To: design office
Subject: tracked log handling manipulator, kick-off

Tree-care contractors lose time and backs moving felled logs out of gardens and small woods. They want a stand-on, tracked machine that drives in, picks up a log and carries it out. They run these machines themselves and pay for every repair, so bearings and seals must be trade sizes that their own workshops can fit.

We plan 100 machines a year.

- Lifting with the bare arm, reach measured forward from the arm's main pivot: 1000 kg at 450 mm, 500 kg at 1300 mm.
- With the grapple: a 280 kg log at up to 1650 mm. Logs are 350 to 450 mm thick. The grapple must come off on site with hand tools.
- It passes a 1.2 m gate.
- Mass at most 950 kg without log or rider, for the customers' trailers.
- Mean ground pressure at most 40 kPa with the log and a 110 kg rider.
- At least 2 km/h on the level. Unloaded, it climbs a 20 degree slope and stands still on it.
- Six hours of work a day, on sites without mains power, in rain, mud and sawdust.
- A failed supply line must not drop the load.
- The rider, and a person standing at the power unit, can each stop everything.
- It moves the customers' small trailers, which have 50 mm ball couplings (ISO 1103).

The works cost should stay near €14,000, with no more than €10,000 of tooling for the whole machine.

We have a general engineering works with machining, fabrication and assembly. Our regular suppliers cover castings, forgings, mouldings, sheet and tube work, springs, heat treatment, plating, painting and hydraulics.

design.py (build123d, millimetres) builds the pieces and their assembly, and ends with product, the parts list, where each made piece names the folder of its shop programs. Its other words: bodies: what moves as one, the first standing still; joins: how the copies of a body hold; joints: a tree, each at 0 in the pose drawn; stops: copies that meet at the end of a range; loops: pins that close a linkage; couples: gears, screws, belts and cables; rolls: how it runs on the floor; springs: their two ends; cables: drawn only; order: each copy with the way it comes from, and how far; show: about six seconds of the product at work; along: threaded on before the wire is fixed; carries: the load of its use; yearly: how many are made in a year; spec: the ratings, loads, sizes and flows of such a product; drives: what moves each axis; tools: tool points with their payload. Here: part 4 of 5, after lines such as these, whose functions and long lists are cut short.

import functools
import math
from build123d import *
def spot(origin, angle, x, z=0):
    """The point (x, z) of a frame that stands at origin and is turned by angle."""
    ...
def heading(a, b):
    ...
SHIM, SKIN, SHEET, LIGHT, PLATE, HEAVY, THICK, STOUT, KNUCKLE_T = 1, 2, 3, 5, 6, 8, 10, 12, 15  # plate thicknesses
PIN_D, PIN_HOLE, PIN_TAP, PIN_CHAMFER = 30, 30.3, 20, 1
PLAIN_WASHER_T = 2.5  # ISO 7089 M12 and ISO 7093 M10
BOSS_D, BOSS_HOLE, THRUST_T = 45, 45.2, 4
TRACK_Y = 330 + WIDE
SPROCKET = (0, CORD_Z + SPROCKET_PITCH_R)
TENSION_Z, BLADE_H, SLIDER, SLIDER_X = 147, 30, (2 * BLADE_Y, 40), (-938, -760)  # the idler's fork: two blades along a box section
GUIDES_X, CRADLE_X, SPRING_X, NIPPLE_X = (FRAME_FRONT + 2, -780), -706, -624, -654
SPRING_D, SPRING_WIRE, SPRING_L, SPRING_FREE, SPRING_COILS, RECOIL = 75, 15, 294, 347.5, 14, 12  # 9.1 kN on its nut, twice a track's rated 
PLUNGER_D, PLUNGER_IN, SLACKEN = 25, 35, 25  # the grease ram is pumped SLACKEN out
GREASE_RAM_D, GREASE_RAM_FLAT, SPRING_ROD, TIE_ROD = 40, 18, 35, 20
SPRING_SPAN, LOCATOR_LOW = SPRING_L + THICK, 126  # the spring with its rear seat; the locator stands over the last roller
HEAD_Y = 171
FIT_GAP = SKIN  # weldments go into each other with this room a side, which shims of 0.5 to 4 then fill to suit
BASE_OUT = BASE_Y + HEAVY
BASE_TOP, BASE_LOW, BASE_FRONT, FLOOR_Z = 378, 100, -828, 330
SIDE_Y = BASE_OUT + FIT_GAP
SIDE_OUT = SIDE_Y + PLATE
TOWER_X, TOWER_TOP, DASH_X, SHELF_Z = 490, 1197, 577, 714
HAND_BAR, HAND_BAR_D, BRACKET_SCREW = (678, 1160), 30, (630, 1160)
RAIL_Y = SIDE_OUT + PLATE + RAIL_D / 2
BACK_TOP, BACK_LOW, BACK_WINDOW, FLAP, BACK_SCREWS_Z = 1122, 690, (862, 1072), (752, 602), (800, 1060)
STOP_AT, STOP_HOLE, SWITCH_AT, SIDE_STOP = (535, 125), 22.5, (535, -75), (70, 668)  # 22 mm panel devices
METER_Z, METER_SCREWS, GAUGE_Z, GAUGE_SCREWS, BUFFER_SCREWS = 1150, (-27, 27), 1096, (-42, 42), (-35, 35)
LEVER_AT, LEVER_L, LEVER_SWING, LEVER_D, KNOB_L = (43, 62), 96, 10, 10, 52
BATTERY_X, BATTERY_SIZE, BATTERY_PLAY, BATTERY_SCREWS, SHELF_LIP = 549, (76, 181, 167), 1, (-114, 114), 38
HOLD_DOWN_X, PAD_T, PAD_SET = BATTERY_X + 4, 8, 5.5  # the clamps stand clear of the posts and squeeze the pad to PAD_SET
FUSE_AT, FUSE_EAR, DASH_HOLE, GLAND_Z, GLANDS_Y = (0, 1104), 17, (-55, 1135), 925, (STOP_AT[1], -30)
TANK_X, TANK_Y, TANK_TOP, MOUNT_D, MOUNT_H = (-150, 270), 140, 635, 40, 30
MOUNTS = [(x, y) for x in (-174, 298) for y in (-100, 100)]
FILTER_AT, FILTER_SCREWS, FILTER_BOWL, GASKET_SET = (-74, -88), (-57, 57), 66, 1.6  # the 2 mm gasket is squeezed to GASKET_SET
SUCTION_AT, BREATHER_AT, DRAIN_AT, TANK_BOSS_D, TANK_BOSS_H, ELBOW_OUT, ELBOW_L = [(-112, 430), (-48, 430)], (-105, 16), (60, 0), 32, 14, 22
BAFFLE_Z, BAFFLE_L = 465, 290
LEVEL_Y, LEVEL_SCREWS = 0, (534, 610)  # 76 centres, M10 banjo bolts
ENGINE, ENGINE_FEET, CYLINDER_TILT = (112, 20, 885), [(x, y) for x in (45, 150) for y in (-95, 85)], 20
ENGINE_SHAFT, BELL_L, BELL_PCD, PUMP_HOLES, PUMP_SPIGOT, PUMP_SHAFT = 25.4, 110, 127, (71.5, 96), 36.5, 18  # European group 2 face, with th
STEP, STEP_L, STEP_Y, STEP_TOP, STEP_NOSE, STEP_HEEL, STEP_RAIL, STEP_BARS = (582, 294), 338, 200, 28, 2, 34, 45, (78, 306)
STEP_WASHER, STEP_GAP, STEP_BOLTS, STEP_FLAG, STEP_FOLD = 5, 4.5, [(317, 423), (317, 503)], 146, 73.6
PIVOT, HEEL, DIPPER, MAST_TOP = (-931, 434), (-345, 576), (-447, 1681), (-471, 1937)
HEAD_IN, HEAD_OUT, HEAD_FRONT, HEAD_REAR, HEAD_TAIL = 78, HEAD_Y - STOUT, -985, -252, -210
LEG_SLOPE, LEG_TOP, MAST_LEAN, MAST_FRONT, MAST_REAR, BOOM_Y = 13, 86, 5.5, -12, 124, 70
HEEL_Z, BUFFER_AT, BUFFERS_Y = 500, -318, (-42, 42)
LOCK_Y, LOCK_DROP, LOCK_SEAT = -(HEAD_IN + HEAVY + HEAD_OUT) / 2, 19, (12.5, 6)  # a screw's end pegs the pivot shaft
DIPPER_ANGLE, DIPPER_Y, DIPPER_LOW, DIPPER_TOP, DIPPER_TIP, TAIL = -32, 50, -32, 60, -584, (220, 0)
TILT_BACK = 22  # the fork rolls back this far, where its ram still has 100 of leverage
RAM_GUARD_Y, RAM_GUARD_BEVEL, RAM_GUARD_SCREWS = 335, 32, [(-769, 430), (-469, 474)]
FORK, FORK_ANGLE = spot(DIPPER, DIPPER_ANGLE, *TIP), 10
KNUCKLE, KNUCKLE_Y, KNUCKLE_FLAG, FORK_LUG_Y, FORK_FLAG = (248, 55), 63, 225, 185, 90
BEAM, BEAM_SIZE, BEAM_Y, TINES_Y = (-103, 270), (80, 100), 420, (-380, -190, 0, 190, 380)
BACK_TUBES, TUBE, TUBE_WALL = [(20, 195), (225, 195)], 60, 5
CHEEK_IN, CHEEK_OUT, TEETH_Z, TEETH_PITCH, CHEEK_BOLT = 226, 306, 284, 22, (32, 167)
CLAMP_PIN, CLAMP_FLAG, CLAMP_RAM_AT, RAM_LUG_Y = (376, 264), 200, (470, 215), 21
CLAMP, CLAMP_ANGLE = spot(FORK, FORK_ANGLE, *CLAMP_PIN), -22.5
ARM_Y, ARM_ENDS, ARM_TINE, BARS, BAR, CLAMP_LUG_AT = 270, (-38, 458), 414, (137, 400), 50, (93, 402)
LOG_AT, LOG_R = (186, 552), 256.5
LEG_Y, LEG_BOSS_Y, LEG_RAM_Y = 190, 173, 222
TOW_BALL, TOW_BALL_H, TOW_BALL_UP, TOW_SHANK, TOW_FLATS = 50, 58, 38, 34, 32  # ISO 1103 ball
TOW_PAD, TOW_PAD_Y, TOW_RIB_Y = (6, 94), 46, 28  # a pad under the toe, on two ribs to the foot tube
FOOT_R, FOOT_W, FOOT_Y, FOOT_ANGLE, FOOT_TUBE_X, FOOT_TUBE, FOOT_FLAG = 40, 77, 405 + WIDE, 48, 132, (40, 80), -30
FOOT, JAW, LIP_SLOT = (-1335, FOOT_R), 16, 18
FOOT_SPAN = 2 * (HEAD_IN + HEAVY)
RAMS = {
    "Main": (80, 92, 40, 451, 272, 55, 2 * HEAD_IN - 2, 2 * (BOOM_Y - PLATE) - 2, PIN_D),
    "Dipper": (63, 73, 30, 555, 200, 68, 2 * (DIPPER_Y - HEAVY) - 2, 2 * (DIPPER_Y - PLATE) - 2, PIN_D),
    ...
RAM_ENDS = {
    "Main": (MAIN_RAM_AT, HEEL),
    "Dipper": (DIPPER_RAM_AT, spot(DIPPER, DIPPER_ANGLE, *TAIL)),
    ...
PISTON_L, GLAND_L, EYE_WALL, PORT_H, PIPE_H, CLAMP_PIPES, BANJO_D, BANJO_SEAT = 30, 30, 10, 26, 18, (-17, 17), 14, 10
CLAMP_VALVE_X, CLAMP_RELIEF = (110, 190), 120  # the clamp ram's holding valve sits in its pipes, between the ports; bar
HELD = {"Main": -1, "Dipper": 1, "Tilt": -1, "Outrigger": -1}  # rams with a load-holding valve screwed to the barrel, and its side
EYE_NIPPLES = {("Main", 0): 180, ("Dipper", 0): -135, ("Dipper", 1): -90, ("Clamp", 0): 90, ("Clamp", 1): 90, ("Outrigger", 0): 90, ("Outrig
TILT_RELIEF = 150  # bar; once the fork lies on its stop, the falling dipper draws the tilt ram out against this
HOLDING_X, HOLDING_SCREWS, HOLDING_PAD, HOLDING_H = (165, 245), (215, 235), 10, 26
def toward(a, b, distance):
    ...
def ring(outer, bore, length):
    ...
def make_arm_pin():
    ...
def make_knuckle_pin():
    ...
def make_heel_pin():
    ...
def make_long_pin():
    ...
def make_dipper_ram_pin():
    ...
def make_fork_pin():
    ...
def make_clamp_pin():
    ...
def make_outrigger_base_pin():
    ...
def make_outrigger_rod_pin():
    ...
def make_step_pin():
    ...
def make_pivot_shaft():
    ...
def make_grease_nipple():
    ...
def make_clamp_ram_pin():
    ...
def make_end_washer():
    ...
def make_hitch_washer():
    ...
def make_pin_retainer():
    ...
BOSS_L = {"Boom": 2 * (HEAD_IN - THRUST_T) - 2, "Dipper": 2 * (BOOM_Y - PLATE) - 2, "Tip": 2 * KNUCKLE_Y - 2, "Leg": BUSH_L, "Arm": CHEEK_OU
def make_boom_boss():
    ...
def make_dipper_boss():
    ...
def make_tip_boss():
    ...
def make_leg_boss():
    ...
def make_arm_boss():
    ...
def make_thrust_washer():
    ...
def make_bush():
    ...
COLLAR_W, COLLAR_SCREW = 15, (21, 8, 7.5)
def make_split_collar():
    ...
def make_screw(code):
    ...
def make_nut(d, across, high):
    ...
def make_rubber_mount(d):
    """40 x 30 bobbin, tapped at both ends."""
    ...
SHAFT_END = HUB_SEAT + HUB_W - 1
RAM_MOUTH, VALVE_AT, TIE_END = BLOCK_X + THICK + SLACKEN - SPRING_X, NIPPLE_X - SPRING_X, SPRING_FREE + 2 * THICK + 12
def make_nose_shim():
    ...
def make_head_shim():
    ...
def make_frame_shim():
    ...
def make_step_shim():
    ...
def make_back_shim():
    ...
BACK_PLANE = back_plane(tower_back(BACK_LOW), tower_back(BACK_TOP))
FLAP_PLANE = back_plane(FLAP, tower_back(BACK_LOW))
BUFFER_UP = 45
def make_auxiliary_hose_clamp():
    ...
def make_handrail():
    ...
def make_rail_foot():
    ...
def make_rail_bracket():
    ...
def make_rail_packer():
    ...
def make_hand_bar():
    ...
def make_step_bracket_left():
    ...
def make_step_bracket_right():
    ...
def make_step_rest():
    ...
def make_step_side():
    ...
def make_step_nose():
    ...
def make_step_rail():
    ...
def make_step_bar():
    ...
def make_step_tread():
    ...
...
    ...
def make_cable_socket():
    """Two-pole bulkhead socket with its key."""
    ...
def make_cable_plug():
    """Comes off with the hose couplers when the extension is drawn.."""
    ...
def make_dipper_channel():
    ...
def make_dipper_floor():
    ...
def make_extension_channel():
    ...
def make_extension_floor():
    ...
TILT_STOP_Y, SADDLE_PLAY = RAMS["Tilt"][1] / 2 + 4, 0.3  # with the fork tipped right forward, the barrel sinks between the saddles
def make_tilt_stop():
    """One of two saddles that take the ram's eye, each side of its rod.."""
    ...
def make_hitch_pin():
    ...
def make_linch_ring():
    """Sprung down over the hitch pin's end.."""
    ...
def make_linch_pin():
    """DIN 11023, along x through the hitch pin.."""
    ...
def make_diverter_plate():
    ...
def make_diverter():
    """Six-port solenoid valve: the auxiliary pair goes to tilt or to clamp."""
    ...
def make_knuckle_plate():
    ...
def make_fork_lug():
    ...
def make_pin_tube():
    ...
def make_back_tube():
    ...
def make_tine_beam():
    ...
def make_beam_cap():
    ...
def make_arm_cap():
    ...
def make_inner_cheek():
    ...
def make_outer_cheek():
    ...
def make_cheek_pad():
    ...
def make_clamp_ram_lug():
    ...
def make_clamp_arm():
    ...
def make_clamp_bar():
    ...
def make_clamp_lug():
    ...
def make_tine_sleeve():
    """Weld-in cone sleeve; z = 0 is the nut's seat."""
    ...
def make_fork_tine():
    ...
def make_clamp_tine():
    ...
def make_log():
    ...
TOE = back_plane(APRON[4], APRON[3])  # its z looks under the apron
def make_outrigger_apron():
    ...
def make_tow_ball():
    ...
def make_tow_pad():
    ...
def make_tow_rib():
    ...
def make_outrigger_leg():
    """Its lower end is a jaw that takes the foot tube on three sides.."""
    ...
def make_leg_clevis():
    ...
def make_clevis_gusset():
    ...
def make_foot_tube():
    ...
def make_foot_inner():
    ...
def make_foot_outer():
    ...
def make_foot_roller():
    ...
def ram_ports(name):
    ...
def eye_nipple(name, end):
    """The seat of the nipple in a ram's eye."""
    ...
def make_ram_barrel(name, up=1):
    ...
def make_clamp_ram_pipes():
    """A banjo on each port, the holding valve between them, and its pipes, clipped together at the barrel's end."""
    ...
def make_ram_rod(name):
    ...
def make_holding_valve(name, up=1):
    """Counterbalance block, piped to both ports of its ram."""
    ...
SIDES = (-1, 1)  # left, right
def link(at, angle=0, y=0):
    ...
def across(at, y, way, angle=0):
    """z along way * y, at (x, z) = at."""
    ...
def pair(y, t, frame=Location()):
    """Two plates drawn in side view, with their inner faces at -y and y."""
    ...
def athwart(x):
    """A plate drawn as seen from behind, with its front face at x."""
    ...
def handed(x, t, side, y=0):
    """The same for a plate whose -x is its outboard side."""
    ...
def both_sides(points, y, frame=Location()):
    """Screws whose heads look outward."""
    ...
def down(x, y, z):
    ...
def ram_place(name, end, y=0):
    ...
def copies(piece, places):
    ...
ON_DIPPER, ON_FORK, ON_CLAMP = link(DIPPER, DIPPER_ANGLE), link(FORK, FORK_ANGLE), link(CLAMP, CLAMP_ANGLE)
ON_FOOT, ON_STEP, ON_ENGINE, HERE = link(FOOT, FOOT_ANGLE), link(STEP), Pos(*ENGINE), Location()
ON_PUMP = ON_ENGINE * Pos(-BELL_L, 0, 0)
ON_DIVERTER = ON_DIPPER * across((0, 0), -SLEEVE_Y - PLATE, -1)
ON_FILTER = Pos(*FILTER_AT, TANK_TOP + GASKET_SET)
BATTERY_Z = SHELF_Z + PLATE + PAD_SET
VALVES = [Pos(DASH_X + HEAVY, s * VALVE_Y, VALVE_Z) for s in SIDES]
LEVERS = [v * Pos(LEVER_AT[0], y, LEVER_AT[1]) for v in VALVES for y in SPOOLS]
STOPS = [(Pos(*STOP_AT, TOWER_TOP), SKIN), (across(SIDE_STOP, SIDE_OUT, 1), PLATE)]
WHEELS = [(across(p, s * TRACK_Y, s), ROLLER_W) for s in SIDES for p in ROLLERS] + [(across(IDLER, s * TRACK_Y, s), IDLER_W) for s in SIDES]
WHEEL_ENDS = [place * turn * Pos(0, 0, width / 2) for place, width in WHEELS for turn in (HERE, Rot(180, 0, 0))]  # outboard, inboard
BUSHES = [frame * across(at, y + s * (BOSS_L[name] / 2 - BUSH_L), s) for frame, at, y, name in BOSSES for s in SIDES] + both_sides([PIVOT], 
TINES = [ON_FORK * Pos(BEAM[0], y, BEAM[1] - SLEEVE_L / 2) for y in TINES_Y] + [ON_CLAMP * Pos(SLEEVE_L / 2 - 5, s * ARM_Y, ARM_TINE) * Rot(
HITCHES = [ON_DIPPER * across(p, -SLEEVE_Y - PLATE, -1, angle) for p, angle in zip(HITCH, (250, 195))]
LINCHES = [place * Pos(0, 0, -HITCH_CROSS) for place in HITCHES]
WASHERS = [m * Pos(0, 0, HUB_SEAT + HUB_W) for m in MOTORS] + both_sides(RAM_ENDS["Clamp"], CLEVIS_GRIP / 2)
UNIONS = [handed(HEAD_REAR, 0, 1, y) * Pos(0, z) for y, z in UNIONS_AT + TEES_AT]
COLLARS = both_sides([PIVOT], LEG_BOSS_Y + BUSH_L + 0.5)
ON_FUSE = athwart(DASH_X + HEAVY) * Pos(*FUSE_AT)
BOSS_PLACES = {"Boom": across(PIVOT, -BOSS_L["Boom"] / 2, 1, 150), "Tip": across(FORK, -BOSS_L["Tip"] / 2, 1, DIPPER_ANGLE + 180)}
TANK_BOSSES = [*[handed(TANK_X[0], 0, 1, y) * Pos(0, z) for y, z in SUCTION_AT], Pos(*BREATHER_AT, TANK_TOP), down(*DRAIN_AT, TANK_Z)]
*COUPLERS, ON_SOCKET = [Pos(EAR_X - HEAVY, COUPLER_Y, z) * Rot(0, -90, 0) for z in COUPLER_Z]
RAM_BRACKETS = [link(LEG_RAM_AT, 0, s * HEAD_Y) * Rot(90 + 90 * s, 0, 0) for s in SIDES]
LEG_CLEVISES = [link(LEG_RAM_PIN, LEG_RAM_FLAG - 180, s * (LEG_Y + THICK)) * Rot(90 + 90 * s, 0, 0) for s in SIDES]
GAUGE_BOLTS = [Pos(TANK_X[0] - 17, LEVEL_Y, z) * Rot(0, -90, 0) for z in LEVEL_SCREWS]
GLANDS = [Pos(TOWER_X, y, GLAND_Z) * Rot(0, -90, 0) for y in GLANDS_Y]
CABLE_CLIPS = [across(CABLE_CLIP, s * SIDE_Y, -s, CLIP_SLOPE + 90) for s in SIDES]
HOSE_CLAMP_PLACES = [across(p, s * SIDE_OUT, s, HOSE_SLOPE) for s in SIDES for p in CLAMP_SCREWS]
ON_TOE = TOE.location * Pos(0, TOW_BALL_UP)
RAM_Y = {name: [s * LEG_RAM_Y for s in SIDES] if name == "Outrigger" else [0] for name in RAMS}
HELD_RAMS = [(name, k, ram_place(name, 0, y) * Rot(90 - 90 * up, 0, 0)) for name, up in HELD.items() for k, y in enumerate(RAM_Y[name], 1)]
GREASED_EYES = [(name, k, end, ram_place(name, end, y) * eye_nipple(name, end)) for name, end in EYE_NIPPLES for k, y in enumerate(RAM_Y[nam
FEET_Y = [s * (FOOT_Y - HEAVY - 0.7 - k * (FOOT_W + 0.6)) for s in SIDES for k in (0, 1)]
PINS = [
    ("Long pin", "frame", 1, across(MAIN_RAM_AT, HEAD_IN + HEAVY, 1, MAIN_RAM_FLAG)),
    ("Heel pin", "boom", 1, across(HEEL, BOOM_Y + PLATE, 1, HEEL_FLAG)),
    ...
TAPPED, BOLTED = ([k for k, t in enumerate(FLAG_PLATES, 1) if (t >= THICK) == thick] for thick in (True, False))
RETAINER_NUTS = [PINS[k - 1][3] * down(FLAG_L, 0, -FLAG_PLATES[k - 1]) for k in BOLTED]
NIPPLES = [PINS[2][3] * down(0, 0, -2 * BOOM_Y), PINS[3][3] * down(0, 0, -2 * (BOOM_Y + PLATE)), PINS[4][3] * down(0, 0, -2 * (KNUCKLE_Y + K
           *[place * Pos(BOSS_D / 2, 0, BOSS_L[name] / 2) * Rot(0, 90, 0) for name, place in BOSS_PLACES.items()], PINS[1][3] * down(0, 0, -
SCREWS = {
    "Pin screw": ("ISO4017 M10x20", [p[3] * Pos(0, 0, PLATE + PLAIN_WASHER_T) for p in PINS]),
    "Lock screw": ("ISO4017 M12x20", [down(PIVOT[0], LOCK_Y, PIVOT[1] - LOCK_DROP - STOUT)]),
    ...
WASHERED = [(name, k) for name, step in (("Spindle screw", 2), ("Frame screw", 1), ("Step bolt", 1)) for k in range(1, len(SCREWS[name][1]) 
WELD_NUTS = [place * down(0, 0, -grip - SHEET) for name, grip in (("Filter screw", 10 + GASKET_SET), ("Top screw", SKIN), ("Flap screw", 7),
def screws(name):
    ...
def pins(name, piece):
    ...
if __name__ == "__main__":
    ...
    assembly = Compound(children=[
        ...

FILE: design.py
        *copies(make_auxiliary_hose_clamp(), HOSE_CLAMP_PLACES[1:4:2]),  # Auxiliary hose clamp
        *copies(make_handrail(), pair(RAIL_Y, 0)),  # Handrail
        *copies(make_rail_foot(), pair(SIDE_OUT, PLATE)),  # Rail foot
        *copies(make_rail_bracket(), pair(SIDE_Y - PLATE, PLATE)),  # Rail bracket
        *copies(make_rail_packer(), pair(SIDE_Y, 2 * PLATE)),  # Rail packer
        *copies(make_nut(10, 16, 8.4), [place * down(0, 0, -2 * PLATE) for place in SCREWS["Rail screw"][1]]),  # Rail nut
        *copies(make_nut(10, 16, 8.4), [place * down(0, 0, -HEAVY - PLATE) for place in SCREWS["Strut screw"][1]]),  # Strut nut
        across(HAND_BAR, 0, 1) * make_hand_bar(),  # Hand bar-1
        HERE * make_step_bracket_left(),  # Step bracket left-1
        HERE * make_step_bracket_right(),  # Step bracket right-1
        athwart(STEP[0] + 18) * make_step_rest(),  # Step rest-1
        *copies(make_nut(12, 18, 10.8), [across(p, s * (SIDE_Y - FIT_GAP - PLATE), -s) for s in SIDES for p in STEP_BOLTS]),  # Step nut
        *copies(make_step_side(), pair(STEP_Y - PLATE, PLATE, ON_STEP)),  # Step side
        ON_STEP * athwart(STEP_L - PLATE) * make_step_nose(),  # Step nose-1
        ON_STEP * athwart(STEP_RAIL) * make_step_rail(),  # Step rail-1
        *copies(make_step_bar(), [ON_STEP * Pos(x, 0, STEP_TOP - 2 - SHEET - HEAVY) for x in STEP_BARS]),  # Step bar
        ON_STEP * Pos(0, 0, STEP_TOP - 2 - SHEET) * make_step_tread(),  # Step tread-1
        *copies(make_friction_washer(), both_sides([STEP], STEP_Y - (STEP_WASHER - STEP_GAP) / 2)),  # Friction washer
        FLAP_PLANE.location * Pos(0, BUFFER_UP) * make_flap_buffer(),  # Flap buffer-1
        *copies(make_rubber_mount(8), [Pos(*p, FLOOR_Z + PLATE) for p in MOUNTS]),  # Tank mount
        HERE * make_tank_trough(),  # Tank trough-1
        HERE * make_tank_hood(),  # Tank hood-1
        across((0, 0), TANK_Y, -1) * make_tank_side(),  # Tank side-1
        Pos(0, 0, BAFFLE_Z) * make_tank_baffle(),  # Tank baffle-1
        *copies(make_nut(6, 11, 5), WELD_NUTS),  # Weld nut
        *copies(make_tank_boss(), TANK_BOSSES),  # Tank boss
        *copies(make_suction_elbow(), [b * Pos(0, 0, TANK_BOSS_H) for b in TANK_BOSSES[:2]]),  # Suction elbow
        TANK_BOSSES[2] * Pos(0, 0, TANK_BOSS_H) * make_breather(),  # Breather-1
        TANK_BOSSES[3] * Pos(0, 0, TANK_BOSS_H) * make_drain_plug(),  # Drain plug-1
        Pos(*FILTER_AT, TANK_TOP) * make_filter_gasket(),  # Filter gasket-1
        ON_FILTER * make_return_filter(),  # Return filter-1
        handed(TANK_X[0], 0, 1, LEVEL_Y) * make_level_gauge(),  # Level gauge-1
        *copies(make_screw("ISO4017 M10x30"), GAUGE_BOLTS),  # Banjo bolt
        *copies(make_nut(10, 17, 8), [place * down(0, 0, -17 - SHEET) for place in GAUGE_BOLTS]),  # Gauge nut
        ON_ENGINE * make_engine(),  # Engine-1
        ON_ENGINE * make_crankshaft(),  # Crankshaft-1
        ON_ENGINE * make_engine_cowling(),  # Engine cowling-1
        ON_ENGINE * make_fuel_tank(),  # Fuel tank-1
        ON_ENGINE * make_muffler(),  # Muffler-1
        ON_ENGINE * BARREL.offset(292).location * make_oil_cap(),  # Oil cap-1
        ON_ENGINE * Pos(248, -118, 62) * make_starter_grip(),  # Starter grip-1
        ON_ENGINE * make_bell_housing(),  # Bell housing-1
        ON_ENGINE * make_jaw_coupling(),  # Jaw coupling-1
        ON_PUMP * make_tandem_pump(),  # Tandem pump-1
        ON_PUMP * make_pump_shaft(),  # Pump shaft-1
        HERE * make_pump_guard(),  # Pump guard-1
        *copies(make_valve_bank(), VALVES),  # Valve bank
        *copies(make_valve_lever(), LEVERS),  # Valve lever
        *copies(make_lever_knob(), [LEVERS[k] * Pos(0, 0, LEVER_L) for k in (0, 4, 5)]),  # Black knob
        *copies(make_lever_knob(), [LEVERS[k] * Pos(0, 0, LEVER_L) for k in (2, 3)]),  # Red knob
        LEVERS[1] * Pos(0, 0, LEVER_L) * make_lever_knob(),  # Blue knob-1
        *copies(make_stop_body(PLATE), [at for at, panel in STOPS]),  # Emergency stop
        *copies(make_stop_mushroom(), [at for at, panel in STOPS]),  # Stop button
        Pos(*SWITCH_AT, TOWER_TOP) * make_diverter_switch(),  # Diverter switch-1
        *copies(make_stop_nut(), [at * Pos(0, 0, -panel - 6) for at, panel in (*STOPS, (Pos(*SWITCH_AT, TOWER_TOP), SKIN))]),  # Ring nut
        athwart(DASH_X + HEAVY) * Pos(0, METER_Z) * make_hour_meter(),  # Hour meter-1
        BACK_PLANE.location * Pos(0, GAUGE_Z - BACK_LOW) * make_slope_gauge(),  # Slope gauge-1
        Pos(BATTERY_X, 0, SHELF_Z + PLATE) * make_battery_pad(),  # Battery pad-1
        Pos(BATTERY_X, 0, BATTERY_Z) * make_battery(),  # Battery-1
        *copies(make_battery_clamp(), [Pos(HOLD_DOWN_X, 0, SHELF_Z + PLATE) * Rot(0, 0, 90 * s) for s in SIDES]),  # Battery clamp
        athwart(DASH_X) * Pos(*DASH_HOLE) * make_grommet(),  # Grommet-1
        *copies(make_cable_clip(), CABLE_CLIPS),  # Cable clip
        *copies(make_cable_gland(), GLANDS),  # Cable gland
        *copies(make_nut(12, 18, 6), [g * down(0, 0, -SHEET) for g in GLANDS]),  # Gland nut
        Pos(BATTERY_X, 0, BATTERY_Z) * Pos(*BATTERY_POSTS[1]) * make_terminal_boot(),  # Terminal boot-1
        ON_FUSE * make_fuse_holder(),  # Fuse holder-1
        *copies(make_head_side(), pair(HEAD_OUT, STOUT)),  # Head side
        *copies(make_nose_shim(), pair(HEAD_Y, FIT_GAP)),  # Nose shim
        *copies(make_head_shim(), pair(HEAD_Y, FIT_GAP)),  # Head shim
        *copies(make_frame_shim(), pair(BASE_OUT, FIT_GAP)),  # Frame shim
        *copies(make_step_shim(), pair(SIDE_Y - FIT_GAP, FIT_GAP)),  # Step shim
        *copies(make_back_shim(), pair(SIDE_Y - FIT_GAP, FIT_GAP)),  # Back shim
        *copies(make_head_web(), pair(HEAD_IN, HEAVY)),  # Head web
        Pos(PIVOT[0], LOCK_Y, PIVOT[1] - LOCK_DROP - STOUT) * make_shaft_lock(),  # Shaft lock-1
        *copies(make_bed_plate(), [Pos(0, 3 - HEAD_Y, 0), Pos(0, HEAD_IN, 0)]),  # Bed plate
        athwart(HEAD_FRONT - KNUCKLE_T) * make_head_front(),  # Head front-1
        athwart(HEAD_REAR) * make_head_rear(),  # Head rear-1
        *copies(make_hose_union(), UNIONS[:4]),  # Hose union
        *copies(make_nut(14, 22, 7), [u * Pos(0, 0, -PLATE - 7) for u in UNIONS]),  # Union nut
        *copies(make_hose_tee(), UNIONS[4:]),  # Hose tee
        Pos(0, 0, SHELF_TOP - HEAVY) * make_buffer_shelf(),  # Buffer shelf-1
        *copies(make_rubber_mount(10), [Pos(BUFFER_AT, y, SHELF_TOP) for y in BUFFERS_Y]),  # Boom buffer
        *copies(make_ram_bracket(), RAM_BRACKETS),  # Ram bracket
        *copies(make_bracket_gusset(), RAM_BRACKETS),  # Bracket gusset
        *copies(make_ram_guard_post(), both_sides(RAM_GUARD_SCREWS, HEAD_Y)),  # Ram guard post
        HERE * make_ram_guard_left(),  # Ram guard left-1
        HERE * make_ram_guard_right(),  # Ram guard right-1
        across(PIVOT, 0, 1) * make_pivot_shaft(),  # Pivot shaft-1
        *copies(make_thrust_washer(), both_sides([PIVOT], HEAD_IN - THRUST_T)),  # Thrust washer
        *copies(make_split_collar(), COLLARS),  # Split collar
        HERE * make_boom_half_left(),  # Boom half left-1
        HERE * make_boom_half_right(),  # Boom half right-1
        *copies(make_boom_doubler(), pair(BOOM_Y, PLATE)),  # Boom doubler
        *copies(make_head_doubler(), pair(BOOM_Y, PLATE)),  # Head doubler
        *copies(make_mast_stiffener(), pair(BOOM_Y - PLATE - HEAVY, HEAVY)),  # Mast stiffener
        HERE * make_boom_knee(),  # Boom knee-1
        link(PIVOT, BOOM_FLOOR_SLOPE) * Pos(0, 0, -PLATE / 2) * make_boom_floor(),  # Boom floor-1

        link(PIVOT, NOSE_SLOPE) * Pos(0, 0, -PLATE / 2) * make_boom_nose(),  # Boom nose-1
        Pos(0, 0, HEEL_Z) * make_heel_plate(),  # Heel plate-1
        HERE * make_ear_plate(),  # Ear plate-1
        HERE * make_boom_cap(),  # Boom cap-1
        *copies(make_dipper_ram_lug(), pair(DIPPER_Y - HEAVY, HEAVY)),  # Dipper ram lug
        BOSS_PLACES["Boom"] * make_boom_boss(),  # Boom boss-1
        *copies(make_quick_coupler(), COUPLERS),  # Quick coupler
        *copies(make_nut(20, 30, 10), [c * Pos(0, 0, -HEAVY - 10) for c in COUPLERS]),  # Coupler nut
        ON_SOCKET * make_cable_socket(),  # Cable socket-1
        ON_SOCKET * make_cable_plug(),  # Cable plug-1
        ON_SOCKET * Pos(0, 0, -HEAVY - 10) * make_nut(20, 30, 10),  # Socket nut-1
        ON_DIPPER * make_dipper_channel(),  # Dipper channel-1
        ON_DIPPER * Pos(0, 0, DIPPER_LOW + 1) * make_dipper_floor(),  # Dipper floor-1
        across(DIPPER, -BOSS_L["Dipper"] / 2, 1) * make_dipper_boss(),  # Dipper boss-1
        ON_DIPPER * make_extension_channel(),  # Extension channel-1
        ON_DIPPER * Pos(0, 0, DIPPER_LOW + 1) * make_extension_floor(),  # Extension floor-1
        *copies(make_tilt_stop(), pair(TILT_STOP_Y, THICK, ON_DIPPER)),  # Tilt stop
        BOSS_PLACES["Tip"] * make_tip_boss(),  # Tip boss-1
        *copies(make_hitch_pin(), HITCHES),  # Hitch pin
        HITCHES[0] * Pos(0, 0, -PLATE) * make_hitch_washer(),  # Hitch washer-1
        *copies(make_linch_pin(), LINCHES),  # Linch pin
        *copies(make_linch_ring(), LINCHES),  # Linch ring
        *copies(make_clamp_ram_pin(), [across(p, 0, 1) for p in RAM_ENDS["Clamp"]]),  # Clamp ram pin
        *copies(make_end_washer(), WASHERS),  # End washer
        *copies(make_grease_nipple(), NIPPLES),  # Grease nipple
        *copies(make_grease_nipple(), [eye[3] for eye in GREASED_EYES]),  # Eye nipple
        ON_DIVERTER * Pos(0, 0, -PLATE) * make_diverter_plate(),  # Diverter plate-1
        ON_DIVERTER * make_diverter(),  # Diverter valve-1
        *copies(make_knuckle_plate(), pair(KNUCKLE_Y, KNUCKLE_T, ON_FORK)),  # Knuckle plate
        *copies(make_fork_lug(), pair(FORK_LUG_Y, THICK, ON_FORK)),  # Fork lug
        *copies(make_pin_tube(), both_sides([FORK], KNUCKLE_Y + KNUCKLE_T)),  # Pin tube
        *copies(make_back_tube(), [ON_FORK * across(p, 0, -1) for p in BACK_TUBES]),  # Back tube
        ON_FORK * across(BEAM, 0, -1) * make_tine_beam(),  # Tine beam-1
        *copies(make_beam_cap(), both_sides([BEAM], BEAM_Y - LIGHT, ON_FORK)),  # Beam cap
        *copies(make_inner_cheek(), pair(CHEEK_IN, HEAVY, ON_FORK)),  # Inner cheek
        *copies(make_outer_cheek(), pair(CHEEK_OUT, HEAVY, ON_FORK)),  # Outer cheek
        *copies(make_cheek_pad(), pair(CHEEK_OUT + HEAVY, THICK, ON_FORK)),  # Cheek pad
        *copies(make_clamp_ram_lug(), pair(RAM_LUG_Y, HEAVY, ON_FORK)),  # Clamp ram lug
        *copies(make_clamp_arm(), [ON_CLAMP * Pos(0, s * ARM_Y, 0) for s in SIDES]),  # Clamp arm
        *copies(make_arm_cap(), [ON_CLAMP * Pos(0, s * ARM_Y, ARM_ENDS[1] - SHEET) for s in SIDES]),  # Arm cap
        *copies(make_arm_boss(), both_sides([CLAMP], ARM_Y - BOSS_L["Arm"] / 2)),  # Arm boss
        *copies(make_clamp_bar(), [ON_CLAMP * across((0, z), 0, -1) for z in BARS]),  # Clamp bar
        *copies(make_clamp_lug(), pair(RAM_LUG_Y, HEAVY, ON_CLAMP)),  # Clamp lug
        *copies(make_tine_sleeve(), TINES),  # Tine sleeve
        *copies(make_fork_tine(), TINES[:5]),  # Fork tine
        *copies(make_clamp_tine(), TINES[5:]),  # Clamp tine
        *copies(make_nut(20, 30, 18), [t * Pos(0, 0, -18) for t in TINES]),  # Tine nut
        ON_FORK * link(LOG_AT) * make_log(),  # Log-1
        HERE * make_outrigger_apron(),  # Outrigger apron-1
        ON_TOE * Rot(180, 0, 0) * make_tow_ball(),  # Tow ball-1
        ON_TOE * Pos(0, 0, LIGHT + HEAVY) * make_nut(20, 30, 18),  # Tow ball nut-1
        TOE.location * Pos(0, 0, LIGHT) * make_tow_pad(),  # Tow pad-1
        *copies(make_tow_rib(), pair(TOW_RIB_Y, HEAVY)),  # Tow rib
        *copies(make_outrigger_leg(), pair(LEG_Y, THICK)),  # Outrigger leg
        *copies(make_leg_boss(), both_sides([PIVOT], LEG_BOSS_Y)),  # Leg boss
        *copies(make_leg_clevis(), LEG_CLEVISES),  # Leg clevis
        *copies(make_clevis_gusset(), LEG_CLEVISES),  # Clevis gusset
        ON_FOOT * across((FOOT_TUBE_X, 0), 0, -1) * make_foot_tube(),  # Foot tube-1
        *copies(make_foot_inner(), pair(FOOT_Y - FOOT_SPAN, HEAVY, ON_FOOT)),  # Foot inner
        *copies(make_foot_outer(), pair(FOOT_Y - HEAVY, HEAVY, ON_FOOT)),  # Foot outer
        *copies(make_foot_roller(), [across(FOOT, y, -math.copysign(1, y)) for y in FEET_Y]),  # Foot roller
        *copies(make_bush(), BUSHES),  # Bush
        ram_place("Main", 0) * make_ram_barrel("Main", -1),  # Main ram barrel-1
        ram_place("Main", 1) * make_ram_rod("Main"),  # Main ram rod-1
        ram_place("Main", 0) * make_holding_valve("Main", -1),  # Main ram valve-1
        ram_place("Dipper", 0) * make_ram_barrel("Dipper"),  # Dipper ram barrel-1
        ram_place("Dipper", 1) * make_ram_rod("Dipper"),  # Dipper ram rod-1
        ram_place("Dipper", 0) * make_holding_valve("Dipper"),  # Dipper ram valve-1
        ram_place("Tilt", 0) * make_ram_barrel("Tilt", -1),  # Tilt ram barrel-1
        ram_place("Tilt", 1) * make_ram_rod("Tilt"),  # Tilt ram rod-1
        ram_place("Tilt", 0) * make_holding_valve("Tilt", -1),  # Tilt ram valve-1
        ram_place("Clamp", 0) * make_ram_barrel("Clamp"),  # Clamp ram barrel-1
        ram_place("Clamp", 1) * make_ram_rod("Clamp"),  # Clamp ram rod-1
        ram_place("Clamp", 0) * make_clamp_ram_pipes(),  # Clamp ram pipes-1
        *copies(make_ram_barrel("Outrigger", -1), [ram_place("Outrigger", 0, y) for y in RAM_Y["Outrigger"]]),  # Outrigger ram barrel
        *copies(make_ram_rod("Outrigger"), [ram_place("Outrigger", 1, y) for y in RAM_Y["Outrigger"]]),  # Outrigger ram rod
        *copies(make_holding_valve("Outrigger", -1), [ram_place("Outrigger", 0, y) for y in RAM_Y["Outrigger"]]),  # Outrigger ram valve
        *copies(make_pin_retainer(), [p[3] for p in PINS]),  # Pin retainer
        *copies(ring(30, 10.5, PLAIN_WASHER_T), [p[3] * Pos(0, 0, PLATE) for p in PINS]),  # Pin washer
        *copies(ring(24, 13, PLAIN_WASHER_T), [SCREWS[name][1][k - 1] * Pos(0, 0, -PLAIN_WASHER_T) for name, k in WASHERED]),  # Plain washer
        *copies(make_nut(10, 16, 8.4), RETAINER_NUTS),  # Retainer nut
        *pins("Arm pin", make_arm_pin()),  # Arm pin
        *pins("Knuckle pin", make_knuckle_pin()),  # Knuckle pin
        *pins("Heel pin", make_heel_pin()),  # Heel pin
        *pins("Long pin", make_long_pin()),  # Long pin
        *pins("Dipper ram pin", make_dipper_ram_pin()),  # Dipper ram pin
        *pins("Fork pin", make_fork_pin()),  # Fork pin
        *pins("Clamp pin", make_clamp_pin()),  # Clamp pin
        *pins("Outrigger base pin", make_outrigger_base_pin()),  # Outrigger base pin
        *pins("Outrigger rod pin", make_outrigger_rod_pin()),  # Outrigger rod pin
        *pins("Step pin", make_step_pin()),  # Step pin
        *screws("Pin screw"),  # Pin screw
        *screws("Lock screw"),  # Lock screw
        *screws("Retainer screw"),  # Retainer screw
        *screws("Retainer bolt"),  # Retainer bolt
        *screws("Spindle screw"),  # Spindle screw
        *screws("Plunger screw"),  # Plunger screw
        *screws("Sprocket screw"),  # Sprocket screw
        *screws("Motor screw"),  # Motor screw
        *screws("Slide screw"),  # Slide screw
        *screws("Track frame screw"),  # Track frame screw
        *screws("Frame screw"),  # Frame screw
        *screws("Nose screw"),  # Nose screw
        *screws("Strut screw"),  # Strut screw
        *screws("Step bolt"),  # Step bolt
        *screws("Tread screw"),  # Tread screw
        *screws("Mount screw"),  # Mount screw
        *screws("Tank screw"),  # Tank screw
        *screws("Filter screw"),  # Filter screw
        *screws("Engine screw"),  # Engine screw
        *screws("Bell screw"),  # Bell screw
        *screws("Pump screw"),  # Pump screw
        *screws("Pump guard screw"),  # Pump guard screw
        *screws("Valve screw"),  # Valve screw
        *screws("Battery screw"),  # Battery screw
        *screws("Collar screw"),  # Collar screw
        *screws("Fuse screw"),  # Fuse screw
        *screws("Clip screw"),  # Clip screw
        *screws("Washer screw"),  # Washer screw
        *screws("Holding valve screw"),  # Holding valve screw
        *screws("Meter screw"),  # Meter screw
        *screws("Gauge screw"),  # Gauge screw
        *screws("Flap screw"),  # Flap screw
        *screws("Top screw"),  # Top screw
        *screws("Back screw"),  # Back screw
        *screws("Rail screw"),  # Rail screw
        *screws("Hand bar screw"),  # Hand bar screw
        *screws("Hose clamp screw"),  # Hose clamp screw
        *screws("Guard screw"),  # Guard screw
        *screws("Ram guard screw"),  # Ram guard screw
        *screws("Buffer screw"),  # Buffer screw
        *screws("Diverter plate screw"),  # Diverter plate screw
        *screws("Diverter screw"),  # Diverter screw
        *screws("Cheek screw"),  # Cheek screw
    ])


# ---- The product
YELLOW, BLACK, GREY, RED, ZINC = "#f4b400 paint", "#17181a paint", "#626b71 paint", "#d9202e paint", "zinc steel"
S355, S235, SHAFTING = "structural steel S355", "mild steel S235", "hardened shaft steel"
MADE = [
    (S355, BLACK, "Base side, Cross tube, Cross flange, Base gusset, Tow plate, Strut pad, Track wall, Track cover left, Track cover right, Track end, Tensioner guide, Ram cradle, Ram locator, Slide tab, Tensioner blade, "
                  "Tensioner slider, Tensioner block, Step bracket left, Step bracket right, Step rest, Step side, Step nose, Step rail, Step bar, Diverter plate, Outrigger apron, Tow pad, Tow rib, Outrigger leg, Leg boss, Leg clevis, Clevis gusset, Foot tube, Foot inner, Foot outer"),
    (S355, YELLOW, "Frame side left, Frame side right, Frame floor, Engine deck, Dash plate, Battery shelf, Head side, Head web, Shaft lock, Bed plate, Head front, Head rear, Buffer shelf, Ram bracket, Bracket gusset, Mast stiffener, Boom half left, Boom half right, "
                   "Boom doubler, Head doubler, Boom knee, Boom floor, Boom nose, Heel plate, Ear plate, Boom cap, Dipper ram lug, Boom boss, Dipper channel, Dipper floor, Dipper boss, Extension channel, Extension floor, Tilt stop, Tip boss, Knuckle plate, Fork lug, "
                   "Pin tube, Back tube, Tine beam, Beam cap, Inner cheek, Outer cheek, Cheek pad, Clamp ram lug, Clamp arm, Arm cap, Arm boss, Clamp bar, Clamp lug"),
    (S235, YELLOW, "Tower front, Tower back, Guard post, Ram guard post"),
    (S235, GREY, "Tower top, Tower guard left, Tower guard right, Hose guard left, Hose guard right, Pump guard, Ram guard left, Ram guard right"),
    (S235, RED, "Handrail, Rail foot, Rail bracket, Rail packer"),
    (S235, BLACK, "Tank trough, Tank hood, Tank side, Tank boss"),
    (S235, "steel", "Tank baffle"),
    (S235, ZINC, "Pin retainer, Roller spacer, Idler spacer, Step tread, Battery clamp, End washer, Hitch washer, Spindle shim, Nose shim, Head shim, Frame shim, Step shim, Back shim, Spring seat"),
    ("steel C45", BLACK, "Track roller, Idler"),
    ("steel C45", "steel", "Roller spindle, Idler spindle"),
    ("wear steel 450 HB", BLACK, "Sprocket"),
    (SHAFTING, ZINC, "Pivot shaft, Arm pin, Knuckle pin, Heel pin, Long pin, Dipper ram pin, Fork pin, Clamp pin, Outrigger base pin, Outrigger rod pin, Step pin, Clamp ram pin"),
    ("spring steel", BLACK, "Recoil spring"),
    ("aluminium 6061-T6", "aluminium", "Hand bar"),
    ("acetal (POM)", "white plastic", "Foot roller"),
    ("acetal (POM)", "black plastic", "Track slide"),
    ("rubber NBR", "black rubber", "Filter gasket, Friction washer"),
    ("foam", "black rubber", "Battery pad"),
    (S355, BLACK, "Lower motor gusset, Upper motor gusset"),
]


def thread(d, a, b, male=False, pitch=None):
    return {"male": male, "d": d, "pitch": pitch or {6: 1, 8: 1.25, 10: 1.5, 20: 2.5}[d], "from": list(a), "to": list(b)}


def bought(name, material, finish, grams, *threads, **more):
    return {"bought": name, "material": material, "finish": finish, "grams": grams, **({"threads": list(threads)} if threads else {}), **more}


ENGINE_NAME = "petrol engine 10 kW 3600 rpm, electric and recoil start"
PUMP_NAME = "tandem gear pump group 2, 6 + 6 cc"
MOTOR_NAME = "orbital hydraulic motor 350 cc, 32 mm shaft"
VALVE_NAME = "monoblock hydraulic valve, 3 spools, spring centred, relief 170 bar, adjustable shock and make-up valves on the middle section"
LINCH_NAME = "linch pin DIN 11023 6 x 42 with its spring clip"
BEARING_NAME = "sealed ball bearing 6205-2RS C3, greased for life"
GREASE_RAM_NAME = "track grease cylinder 25 x 40 with M20 tie rod"
CONNECTOR_NAME = "2-pole bulkhead connector M20, keyed, IP67, 12 V 10 A"
STOP_NAME = "emergency stop switch 22 mm, latching"
STUD = thread(20, (0, 0, 0), (0, 0, -12), True, 1.5)
BOUGHT = {
    "Rubber track": bought("rubber track belt 180 x 60 x 47", "rubber NR", "#2b2a29 rubber", 17000),
    "Track motor": bought(MOTOR_NAME, "cast iron", BLACK, 12000),
    "Motor shaft": bought(MOTOR_NAME, "steel", "steel", 1200, thread(8, (0, 0, SHAFT_END), (0, 0, SHAFT_END - 18))),
    "Sprocket hub": bought("bolt-on hub with taper bush 2012 x 32", "cast iron", "blackened steel", 1500),
    "Taper bush": bought("bolt-on hub with taper bush 2012 x 32", "cast iron", "blackened steel", 650),
    "Bearing inner": bought(BEARING_NAME, "steel", "steel", 42),
    "Bearing outer": bought(BEARING_NAME, "steel", "steel", 86),
    "Circlip": bought("circlip DIN 472 52x2", "spring steel", "blackened steel", 9, flexible=True),
    "Grease ram": bought(GREASE_RAM_NAME, "steel", ZINC, 3300, thread(10, (GREASE_RAM_FLAT, 0, VALVE_AT), (GREASE_RAM_FLAT - 14, 0, VALVE_AT), pitch=1), thread(TIE_ROD, (0, 0, SPRING_SPAN + 2), (0, 0, TIE_END), True)),
    "Grease plunger": bought(GREASE_RAM_NAME, "steel", "chrome", 220, thread(10, (0, 0, RAM_MOUTH - SLACKEN), (0, 0, RAM_MOUTH - SLACKEN + PIN_TAP))),
    "Spring nut": bought("nylon-insert lock nut ISO 7040 M20", "steel", ZINC, 70, thread(TIE_ROD, (0, 0, 0), (0, 0, 20))),
    "Grease valve": bought("track grease valve M10x1", "steel", ZINC, 50, thread(10, (0, 0, 0), (0, 0, -10), True, 1)),
    "Bush": bought("plain bush 30 x 35 x 30", "phosphor bronze", "bronze", 65),
    "Split collar": bought("split clamp collar 30", "steel", ZINC, 170, thread(6, (COLLAR_SCREW[0], -1, COLLAR_SCREW[2]), (COLLAR_SCREW[0], -16, COLLAR_SCREW[2]))),
    **{f"{place} nut": {"bought": "ISO4032 M10"} for place in ("Retainer", "Rail", "Strut")},
    "Gland nut": {"bought": "ISO4035 M12x1.5"},
    "Cable gland": {"bought": "GLAND M12"},
    "Step nut": {"bought": "ISO4032 M12"},
    **{f"{place} nut": {"bought": "ISO4035 M20x1.5"} for place in ("Coupler", "Socket")},
    "Tine nut": {"bought": "ISO4032 M20", "finish": RED},
    "Tow ball": bought("tow ball 50 mm, M20 shank", "steel", ZINC, 860, thread(20, (0, 0, -2), (0, 0, -TOW_SHANK), True)),
    "Tow ball nut": {"bought": "ISO4032 M20"},
    "Plain washer": {"bought": "ISO7089 M12", "finish": ZINC},
    "Pin washer": bought("large washer ISO 7093 M10", "steel", ZINC, 12),
    "Weld nut": bought("weld nut DIN 929 M6", "steel", "steel", 3, thread(6, (0, 0, 0), (0, 0, 5))),
    "Grommet": bought("rubber grommet 14 x 8", "rubber NBR", "black rubber", 2),
    "Thrust washer": bought("thrust washer 30 x 50 x 4", "phosphor bronze", "bronze", 44),
    "Hose clamp": bought("twin hose clamp 13.5", "PP", "black plastic", 24),
    "Auxiliary hose clamp": bought("twin hose clamp 17.5", "PP", "black plastic", 19),
    "Flap buffer": bought("rubber buffer 104 x 32", "rubber NR", "black rubber", 55),
    "Tank mount": bought("rubber mount 40 x 30 M8", "rubber NR", "black rubber", 75, thread(8, (0, 0, 0), (0, 0, 12)), thread(8, (0, 0, MOUNT_H), (0, 0, MOUNT_H - 12))),
    "Boom buffer": bought("rubber buffer 40 x 30 M10", "rubber NR", "black rubber", 75, thread(10, (0, 0, 0), (0, 0, 14))),
    "Suction elbow": bought("adjustable elbow with O-ring and 3/4 in hose tail", "steel", ZINC, 140, STUD),
    "Breather": bought("filler breather", "PA6", "black plastic", 70, STUD),
    "Drain plug": bought("drain plug M20x1.5 with bonded seal", "steel", ZINC, 70, STUD),
    "Return filter": bought("tank-top return filter 25 um", "aluminium", "aluminium", 900),
    "Level gauge": bought("oil level gauge 76 with NBR seals", "PA6", "black plastic", 80),
    "Banjo bolt": bought("level gauge banjo bolt M10 with O-ring", "steel", ZINC, 25, thread(10, (0, 0, -12), (0, 0, -30), True)),
    "Gauge nut": bought("weld nut DIN 929 M10", "steel", "steel", 10, thread(10, (0, 0, 0), (0, 0, 8))),
    "Cable clip": bought("screw-on cable clip 6", "PA6", "black plastic", 2),
    "Terminal boot": bought("battery terminal boot", "rubber EPDM", "red rubber", 3),
    "Crankshaft": bought(ENGINE_NAME, "steel", "steel", 530),
    "Engine": bought(ENGINE_NAME, "aluminium", "aluminium", 25500, *[thread(8, (0, *p), (18, *p)) for p in BELL_SCREWS], *[thread(10, (*p, FOOT_Z), (*p, FOOT_Z + 22)) for p in ENGINE_FEET]),
    "Engine cowling": bought(ENGINE_NAME, "steel", "#1b1c1e plastic", 5000),
    "Fuel tank": bought(ENGINE_NAME, "steel", BLACK, 6000),
    "Muffler": bought(ENGINE_NAME, "steel", "#232323 paint", 3000),
    "Oil cap": bought(ENGINE_NAME, "PA6", "#e8d020 plastic", 15),
    "Starter grip": bought(ENGINE_NAME, "PA6", "#e8d020 plastic", 30),
    "Bell housing": bought("bell housing, engine to group 2 pump", "aluminium", "aluminium", 950, *[thread(8, (-BELL_L, *p), (12 - BELL_L, *p)) for p in PUMP_SCREWS]),
    "Jaw coupling": bought("flexible jaw coupling 25.4 to 18", "steel", "steel", 900),
    "Tandem pump": bought(PUMP_NAME, "aluminium", "aluminium", 5250),
    "Pump shaft": bought(PUMP_NAME, "steel", "steel", 240),
    "Valve bank": bought(VALVE_NAME, "cast iron", "steel", 6500),
    "Valve lever": bought(VALVE_NAME, "steel", ZINC, 90, thread(10, (0, 0, LEVER_L), (0, 0, LEVER_L + 15), True)),
    **{f"{colour} knob": bought("lever knob M10", "PA6", f"{tone} plastic", 22, thread(10, (0, 0, 0), (0, 0, 15))) for colour, tone in (("Black", "black"), ("Red", "red"), ("Blue", "#3d9fe0"))},
    "Emergency stop": bought(STOP_NAME, "PA6", "#f0d000 plastic", 50, thread(22, (0, 0, 0), (0, 0, -18), True, 1.5)),
    "Stop button": bought(STOP_NAME, "PA6", "red plastic", 15),
    "Diverter switch": bought("push-button switch 22 mm, 2-pole, 12 V 5 A", "PA6", "#3a3c40 plastic", 25, thread(22, (0, 0, 0), (0, 0, -14), True, 1.5)),
    "Ring nut": bought("ring nut M22x1.5", "PA6", "black plastic", 3, thread(22, (0, 0, 0), (0, 0, 6), pitch=1.5)),
    "Hour meter": bought("hour and rpm meter", "ABS", "#3a3c40 plastic", 35),
    "Slope gauge": bought("ball inclinometer 20 deg", "acrylic", "#b9bcc0 plastic", 30),
    "Battery": bought("starter battery 12 V 20 Ah", "PP", "red plastic", 6000),
    "Quick coupler": bought("bulkhead quick coupler 3/8 in", "steel", ZINC, 330, thread(20, (0, 0, 0), (0, 0, -24), True, 1.5)),
    "Cable socket": bought(CONNECTOR_NAME, "PA6", "black plastic", 20, thread(20, (0, 0, 0), (0, 0, -22), True, 1.5)),
    "Cable plug": bought(CONNECTOR_NAME, "PA6", "black plastic", 20),
    "Hitch pin": bought("hitch pin 25 x 120 with handle", "steel", ZINC, 680),
    **{name: bought("grease nipple DIN 71412 A M8x1", "steel", ZINC, 4, thread(8, (0, 0, 0), (0, 0, -5), True, 1)) for name in ("Grease nipple", "Eye nipple")},
    "Hose union": bought("bulkhead adaptor 1/4 in", "steel", ZINC, 55, thread(14, (0, 0, 0), (0, 0, -16), True, 1.5)),
    "Union nut": {"bought": "ISO4035 M14x1.5"},
    "Hose tee": bought("bulkhead run tee 1/4 in", "steel", ZINC, 95, thread(14, (0, 0, 0), (0, 0, -16), True, 1.5)),
    "Fuse holder": bought("fuse holder with 5 A blade fuse", "PA6", "black plastic", 15),
    "Linch pin": bought(LINCH_NAME, "steel", ZINC, 19),
    "Linch ring": bought(LINCH_NAME, "spring steel", ZINC, 4, flexible=True),
    "Diverter valve": bought("6-port solenoid diverter valve 12 V 30 W, 100 bar cross-line relief on the clamp ports", "steel", BLACK, 1900),
    "Tine sleeve": bought("weld-in tine sleeve, cone 1", S355, YELLOW, 780),
    "Fork tine": bought("forged curved fork tine 700, cone 1", "spring steel", RED, 3000, thread(20, (0, 0, 8), (0, 0, -22), True)),
    "Clamp tine": bought("forged straight fork tine 700, cone 1", "spring steel", RED, 3000, thread(20, (0, 0, 8), (0, 0, -22), True)),
    "Log": bought("log", "cedar", "walnut", 280000, prop=True),
}
RAM_NAMES = {name: f"hydraulic cylinder {r[0]} x {r[2]} x {r[4]}, 200 bar" for name, r in RAMS.items()}
for name, barrel, piston_rod in (("Main", 11000, 6000), ("Dipper", 7400, 3100), ("Tilt", 7000, 4500), ("Clamp", 2900, 1600), ("Outrigger", 4400, 1850)):
    up, r = HELD.get(name), RAMS[name][1] / 2
    greased = [[thread(8, seat.position, (seat * Pos(0, 0, -EYE_WALL)).position, pitch=1) for seat in [eye_nipple(*eye) for eye in EYE_NIPPLES if eye == (name, end)]] for end in (0, 1)]
    BOUGHT[f"{name} ram barrel"] = bought(RAM_NAMES[name], "steel", BLACK, barrel, *greased[0], *[thread(6, (x, 0, up * (r + HOLDING_PAD)), (x, 0, up * r)) for x in HOLDING_SCREWS if up])
    BOUGHT[f"{name} ram rod"] = bought(RAM_NAMES[name], "steel", "chrome", piston_rod, *greased[1])
BANJOS = [((x, 0, RAMS["Clamp"][1] / 2 + BANJO_SEAT), (x, 0, RAMS["Clamp"][1] / 2)) for x in ram_ports("Clamp")]
BOUGHT["Clamp ram barrel"]["threads"] += [thread(BANJO_D, *ends, pitch=1.5) for ends in BANJOS]
BOUGHT["Clamp ram pipes"] = bought(f"double counterbalance valve 1/4 in, relief compensated, {CLAMP_RELIEF} bar, with pipe kit and two banjo bolts M14x1.5", "steel", ZINC, 1000, *[thread(BANJO_D, *ends, True, 1.5) for ends in BANJOS])
for name in HELD:
    BOUGHT[f"{name} ram valve"] = bought(f"double counterbalance valve 1/4 in, relief compensated, {TILT_RELIEF if name == 'Tilt' else 200} bar, with pipe kit", "steel", ZINC, 900)


def n(name, *numbers):
    return [f"{name}-{k}" for k in numbers or (1,)]


def upto(name, last, first=1):
    return n(name, *range(first, last + 1))


def one_each(names):
    return [f"{name}-1" for name in names.split(", ")]


def two_each(names):
    return [f"{name}-{k}" for name in names.split(", ") for k in (1, 2)]


def xyz(at, y=0):
    return [at[0], y, at[1]]


HANDS = ((1, -1, "left"), (2, 1, "right"))
PIN_COPIES = [f"{p[0]}-{[q[0] for q in PINS[:k + 1]].count(p[0])}" for k, p in enumerate(PINS)]
WHEEL_COPIES = upto("Track roller", 8) + upto("Idler", 2)
WHEEL_NAMES = [f"{hand} roller {k}" for _, _, hand in HANDS for k in range(1, 5)] + [f"{hand} idler" for _, _, hand in HANDS]
KNOBS = ["Black knob-1", "Blue knob-1", "Red knob-1", "Red knob-2", "Black knob-2", "Black knob-3"]
LEVER_NAMES = ["outrigger lever", "auxiliary lever", "left track lever", "right track lever", "dipper lever", "boom lever"]


def flag_fixings(k):
    return n("Retainer screw", TAPPED.index(k) + 1) if k in TAPPED else [f"Retainer {kind}-{BOLTED.index(k) + 1}" for kind in ("nut", "bolt")]


def pinned(body):
    return [c for k, p in enumerate(PINS, 1) if p[1] == body for c in (PIN_COPIES[k - 1], f"Pin retainer-{k}", f"Pin washer-{k}", f"Pin screw-{k}", *flag_fixings(k))]


def valve_screws(ram, k):
    return [2 * [held[:2] for held in HELD_RAMS].index((ram, k)) + j for j in (1, 2)]


def eye_nipples(ram, k, end):
    return [(f"Eye nipple-{j}", eye[3]) for j, eye in enumerate(GREASED_EYES, 1) if eye[:3] == (ram, k, end)]


def washer_under(name, k):
    return f"Plain washer-{WASHERED.index((name, k)) + 1}"


BODIES = {
    "frame": ["Base side-1"],
    "crank": one_each("Crankshaft, Jaw coupling, Pump shaft"),
    **{f"{hand} sprocket": [f"{name}-{k}" for name in ("Motor shaft", "Taper bush", "Sprocket hub", "Sprocket", "End washer", "Washer screw")] + upto("Sprocket screw", 6 * k, 6 * k - 5) for k, s, hand in HANDS},
    **{f"{hand} recoil": [f"{name}-{k}" for name in ("Grease ram", "Grease valve", "Spring seat", "Spring nut")] for k, s, hand in HANDS},
    **{f"{hand} tensioner": [*[f"{name}-{k}" for name in ("Tensioner slider", "Tensioner block", "Grease plunger", "Plunger screw", "Idler spindle")], washer_under("Spindle screw", 15 + 2 * k), *n("Tensioner blade", 2 * k - 1, 2 * k), *n("Idler spacer", 2 * k - 1, 2 * k),
                             *n("Bearing inner", 15 + 2 * k, 16 + 2 * k), *n("Spindle shim", 15 + 2 * k, 16 + 2 * k), *n("Spindle screw", 15 + 2 * k, 16 + 2 * k)] for k, s, hand in HANDS},
    **{name: [copy, *n("Bearing outer", 2 * k - 1, 2 * k), *n("Circlip", 2 * k - 1, 2 * k)] for k, (name, copy) in enumerate(zip(WHEEL_NAMES, WHEEL_COPIES), 1)},
    "boom": one_each("Boom half left, Boom half right, Boom knee, Boom floor, Boom nose, Heel plate, Ear plate, Boom cap, Boom boss, Cable socket, Cable plug, Socket nut") + two_each("Boom doubler, Head doubler, Mast stiffener, Dipper ram lug, Quick coupler, Coupler nut, Bush") + n("Grease nipple", 1, 2, 8, 10) + pinned("boom"),
    "dipper": one_each("Dipper channel, Dipper floor, Dipper boss, Extension channel, Extension floor, Tip boss, Diverter plate, Diverter valve, Hitch washer") + n("Grease nipple", 9) + two_each("Tilt stop, Hitch pin, Linch pin, Linch ring, Diverter plate screw, Diverter screw") + upto("Bush", 6, 3) + pinned("dipper"),
    "fork": one_each("Tine beam, Log") + two_each("Knuckle plate, Fork lug, Pin tube, Back tube, Beam cap, Inner cheek, Outer cheek, Cheek pad, Cheek screw, Clamp ram lug")
            + upto("Tine sleeve", 5) + upto("Fork tine", 5) + upto("Tine nut", 5) + ["Clamp ram pin-2"] + n("End washer", 4, 6) + n("Washer screw", 4, 6) + n("Grease nipple", 3, 4, 5) + pinned("fork"),
    "clamp": two_each("Clamp arm, Arm cap, Arm boss, Clamp bar, Clamp lug, Clamp tine") + n("Tine sleeve", 6, 7) + n("Tine nut", 6, 7) + upto("Bush", 10, 7) + ["Clamp ram pin-1"] + n("End washer", 3, 5) + n("Washer screw", 3, 5),
    "outrigger": one_each("Outrigger apron, Foot tube, Tow pad, Tow ball, Tow ball nut") + two_each("Tow rib, Outrigger leg, Leg boss, Leg clevis, Clevis gusset, Foot inner, Foot outer") + n("Bush", 11, 12) + pinned("outrigger"),
    **{f"foot roller {k}": n("Foot roller", k) for k in range(1, 5)},
    "step": one_each("Step nose, Step rail, Step tread") + two_each("Step side, Step bar") + upto("Tread screw", 4),
    **{name: [f"Valve lever-{k}", KNOBS[k - 1]] for k, name in enumerate(LEVER_NAMES, 1)},
}


def hinge(name, on, at, y=0, moves=None, **more):
    """Positive turns are anticlockwise as seen from the left: forward and down at the front."""
    return {"name": name, "type": "hinge", "on": on, "moves": moves or name, "at": xyz(at, y), "axis": [0, -1, 0], **more}


BOOM_SWING, DIPPER_SWING, TILT_SWING, CLAMP_SWING, LEG_SWING = 75, 55, (-TILT_BACK, 82), (-50, 46), (-100, 7)

JOINTS = [
    *[hinge(f"{hand} track", "frame", SPROCKET, s * TRACK_Y, f"{hand} sprocket") for k, s, hand in HANDS],
    {"name": "crank", "type": "hinge", "on": "frame", "moves": "crank", "at": list(ENGINE), "axis": [1, 0, 0]},
    hinge("boom", "frame", PIVOT, range=[0, BOOM_SWING]),  # the whole swing needs the outrigger down, as a raised apron stands in its way
    hinge("dipper", "boom", DIPPER, range=[0, DIPPER_SWING], after={"tilt": 5}),
    hinge("tilt", "dipper", FORK, moves="fork", range=list(TILT_SWING), after={"boom": 10, "dipper": 15}),  # its ram stands on the boom, so the range shifts with the dipper, and past 15 of dipper the stop draws it out
    hinge("clamp", "fork", CLAMP, range=list(CLAMP_SWING)),  # shuts on a log of 300
    hinge("outrigger", "frame", PIVOT, range=list(LEG_SWING)),  # the feet reach 46 below the tracks
    hinge("step", "frame", STEP, range=[0, STEP_FOLD], holds_by=["Friction washer-1", "Step side-1"]),
    *[{"name": f"{hand} recoil", "type": "slide", "on": "frame", "moves": f"{hand} recoil", "at": [CRADLE_X, s * TRACK_Y, TENSION_Z], "axis": [1, 0, 0], "range": [0, RECOIL]} for k, s, hand in HANDS],
    *[{"name": f"{hand} tensioner", "type": "slide", "on": f"{hand} recoil", "moves": f"{hand} tensioner", "at": [SPRING_X + RAM_MOUTH + PLUNGER_IN / 2, s * TRACK_Y, TENSION_Z], "axis": [1, 0, 0], "range": [0, SLACKEN],
       "holds_by": [f"Grease ram-{k}", f"Grease plunger-{k}"]} for k, s, hand in HANDS],  # set by the grease behind the plunger
    *[hinge(name, name.replace("idler", "tensioner") if "idler" in name else "frame", (place.position.X, place.position.Z), place.position.Y) for name, (place, _) in zip(WHEEL_NAMES, WHEELS)],
    *[hinge(f"foot roller {k}", "outrigger", FOOT, y - math.copysign(FOOT_W / 2, y)) for k, y in enumerate(FEET_Y, 1)],
    *[hinge(name, "frame", (at.position.X, at.position.Z), at.position.Y, range=[-LEVER_SWING, LEVER_SWING], holds_by="hand") for name, at in zip(LEVER_NAMES, LEVERS)],  # springs inside the valve centre them
]
LOOPS = []
for label, ram, k, y, base, moved in (("main", "Main", 1, 0, "frame", "boom"), ("dipper", "Dipper", 1, 0, "boom", "dipper"), ("tilt", "Tilt", 1, 0, "boom", "fork"), ("clamp", "Clamp", 1, 0, "clamp", "fork"),
                                      *[(f"{hand} outrigger", "Outrigger", k, s * LEG_RAM_Y, "frame", "outrigger") for k, s, hand in HANDS]):
    a, b = RAM_ENDS[ram]
    out = math.dist(a, b) - RAMS[ram][3]
    fittings = n(f"{ram} ram valve", k) + n("Holding valve screw", *valve_screws(ram, k)) if ram in HELD else n("Clamp ram pipes")
    BODIES[f"{label} barrel"] = n(f"{ram} ram barrel", k) + fittings + [copy for copy, _ in eye_nipples(ram, k, 0)]
    BODIES[f"{label} rod"] = n(f"{ram} ram rod", k) + [copy for copy, _ in eye_nipples(ram, k, 1)]
    JOINTS += [hinge(f"{label} barrel", base, a, y),
               {"name": f"{label} rod", "type": "slide", "on": f"{label} barrel", "moves": f"{label} rod", "at": xyz(toward(a, b, RAMS[ram][3] - RAMS[ram][5] - GLAND_L / 2), y), "axis": xyz(spot((0, 0), heading(a, b), 1)), "range": [-out, RAMS[ram][4] - out]}]
    LOOPS.append({"between": [f"{label} rod", moved], "at": xyz(b, y), "axis": [0, 1, 0]})

# Welds are MAG fillets and seams
JOINS = []


def join(kind, first, *others):
    JOINS.extend([first, other, kind] for other in others)


UP, DOWN, FRONT, REAR, LEFT, RIGHT = (0, 0, 1), (0, 0, -1), (-1, 0, 0), (1, 0, 0), (0, -1, 0), (0, 1, 0)


def way(angle):
    return xyz(spot((0, 0), angle, 1))


def put(names, come=None, travel=150, **more):
    return {"put": [names] if isinstance(names, str) else names, **({"from": list(come), "travel": travel} if come else {}), **more}


def along(names, place, travel):
    return put(names, place.z_axis.direction, travel)


def screwed(name, *numbers, travel=0):
    """One step for each way that these screws come from, after one for their washers."""
    code, places = SCREWS[name]
    ways = {}
    for k in numbers or range(1, len(places) + 1):
        ways.setdefault(tuple(round(v, 4) + 0.0 for v in places[k - 1].z_axis.direction), []).append(k)
    washers = {come: [washer_under(name, k) for k in ks if (name, k) in WASHERED] for come, ks in ways.items()}
    return [*[put(names, come, 10) for come, names in washers.items() if names], *[put(n(name, *ks), come, travel or int(code.split("x")[1]) + 10) for come, ks in ways.items()]]


def group(name, *steps):
    return {"group": name, "steps": list(steps)}


def pin_in(k, travel, nut_way=()):
    place = PINS[k - 1][3]
    *nuts, screw = flag_fixings(k)
    return [along(PIN_COPIES[k - 1], place, travel), along(f"Pin retainer-{k}", place, 30), along(f"Pin washer-{k}", place, 20), *screwed("Pin screw", k), *[put(nut, path=[list(place.z_axis.direction * (-15 if nut_way else -10)), *nut_way]) for nut in nuts], along(screw, place, 35)]


def bushed(boss, *numbers):
    join("press", boss, *n("Bush", *numbers))
    return [along(f"Bush-{k}", BUSHES[k - 1], 45) for k in numbers]


def tined(*numbers):
    names = upto("Fork tine", 5) + upto("Clamp tine", 2)
    return [along([names[k - 1] for k in numbers], TINES[numbers[0] - 1], 200), put(n("Tine nut", *numbers), -TINES[numbers[0] - 1].z_axis.direction, 30)]


def wheel_group(k):
    copy, kind, number = WHEEL_COPIES[k - 1], *(("Roller", k) if k <= 8 else ("Idler", k - 8))
    steps = [put(copy)]
    for j in (2 * k - 1, 2 * k):
        join("snap", copy, f"Circlip-{j}")
        join("press", copy, f"Bearing outer-{j}")
        steps += [along(f"Circlip-{j}", WHEEL_ENDS[j - 1], 30), along([f"Bearing outer-{j}", f"Bearing inner-{j}"], WHEEL_ENDS[j - 1], 30)]
    steps.append(along(f"{kind} spindle-{number}", WHEELS[k - 1][0], 150))
    steps += [along(f"{kind} spacer-{2 * number - j}", WHEEL_ENDS[2 * k - j - 1], 25) for j in (1, 0)]
    return group(f"{WHEEL_NAMES[k - 1]} set", *steps)
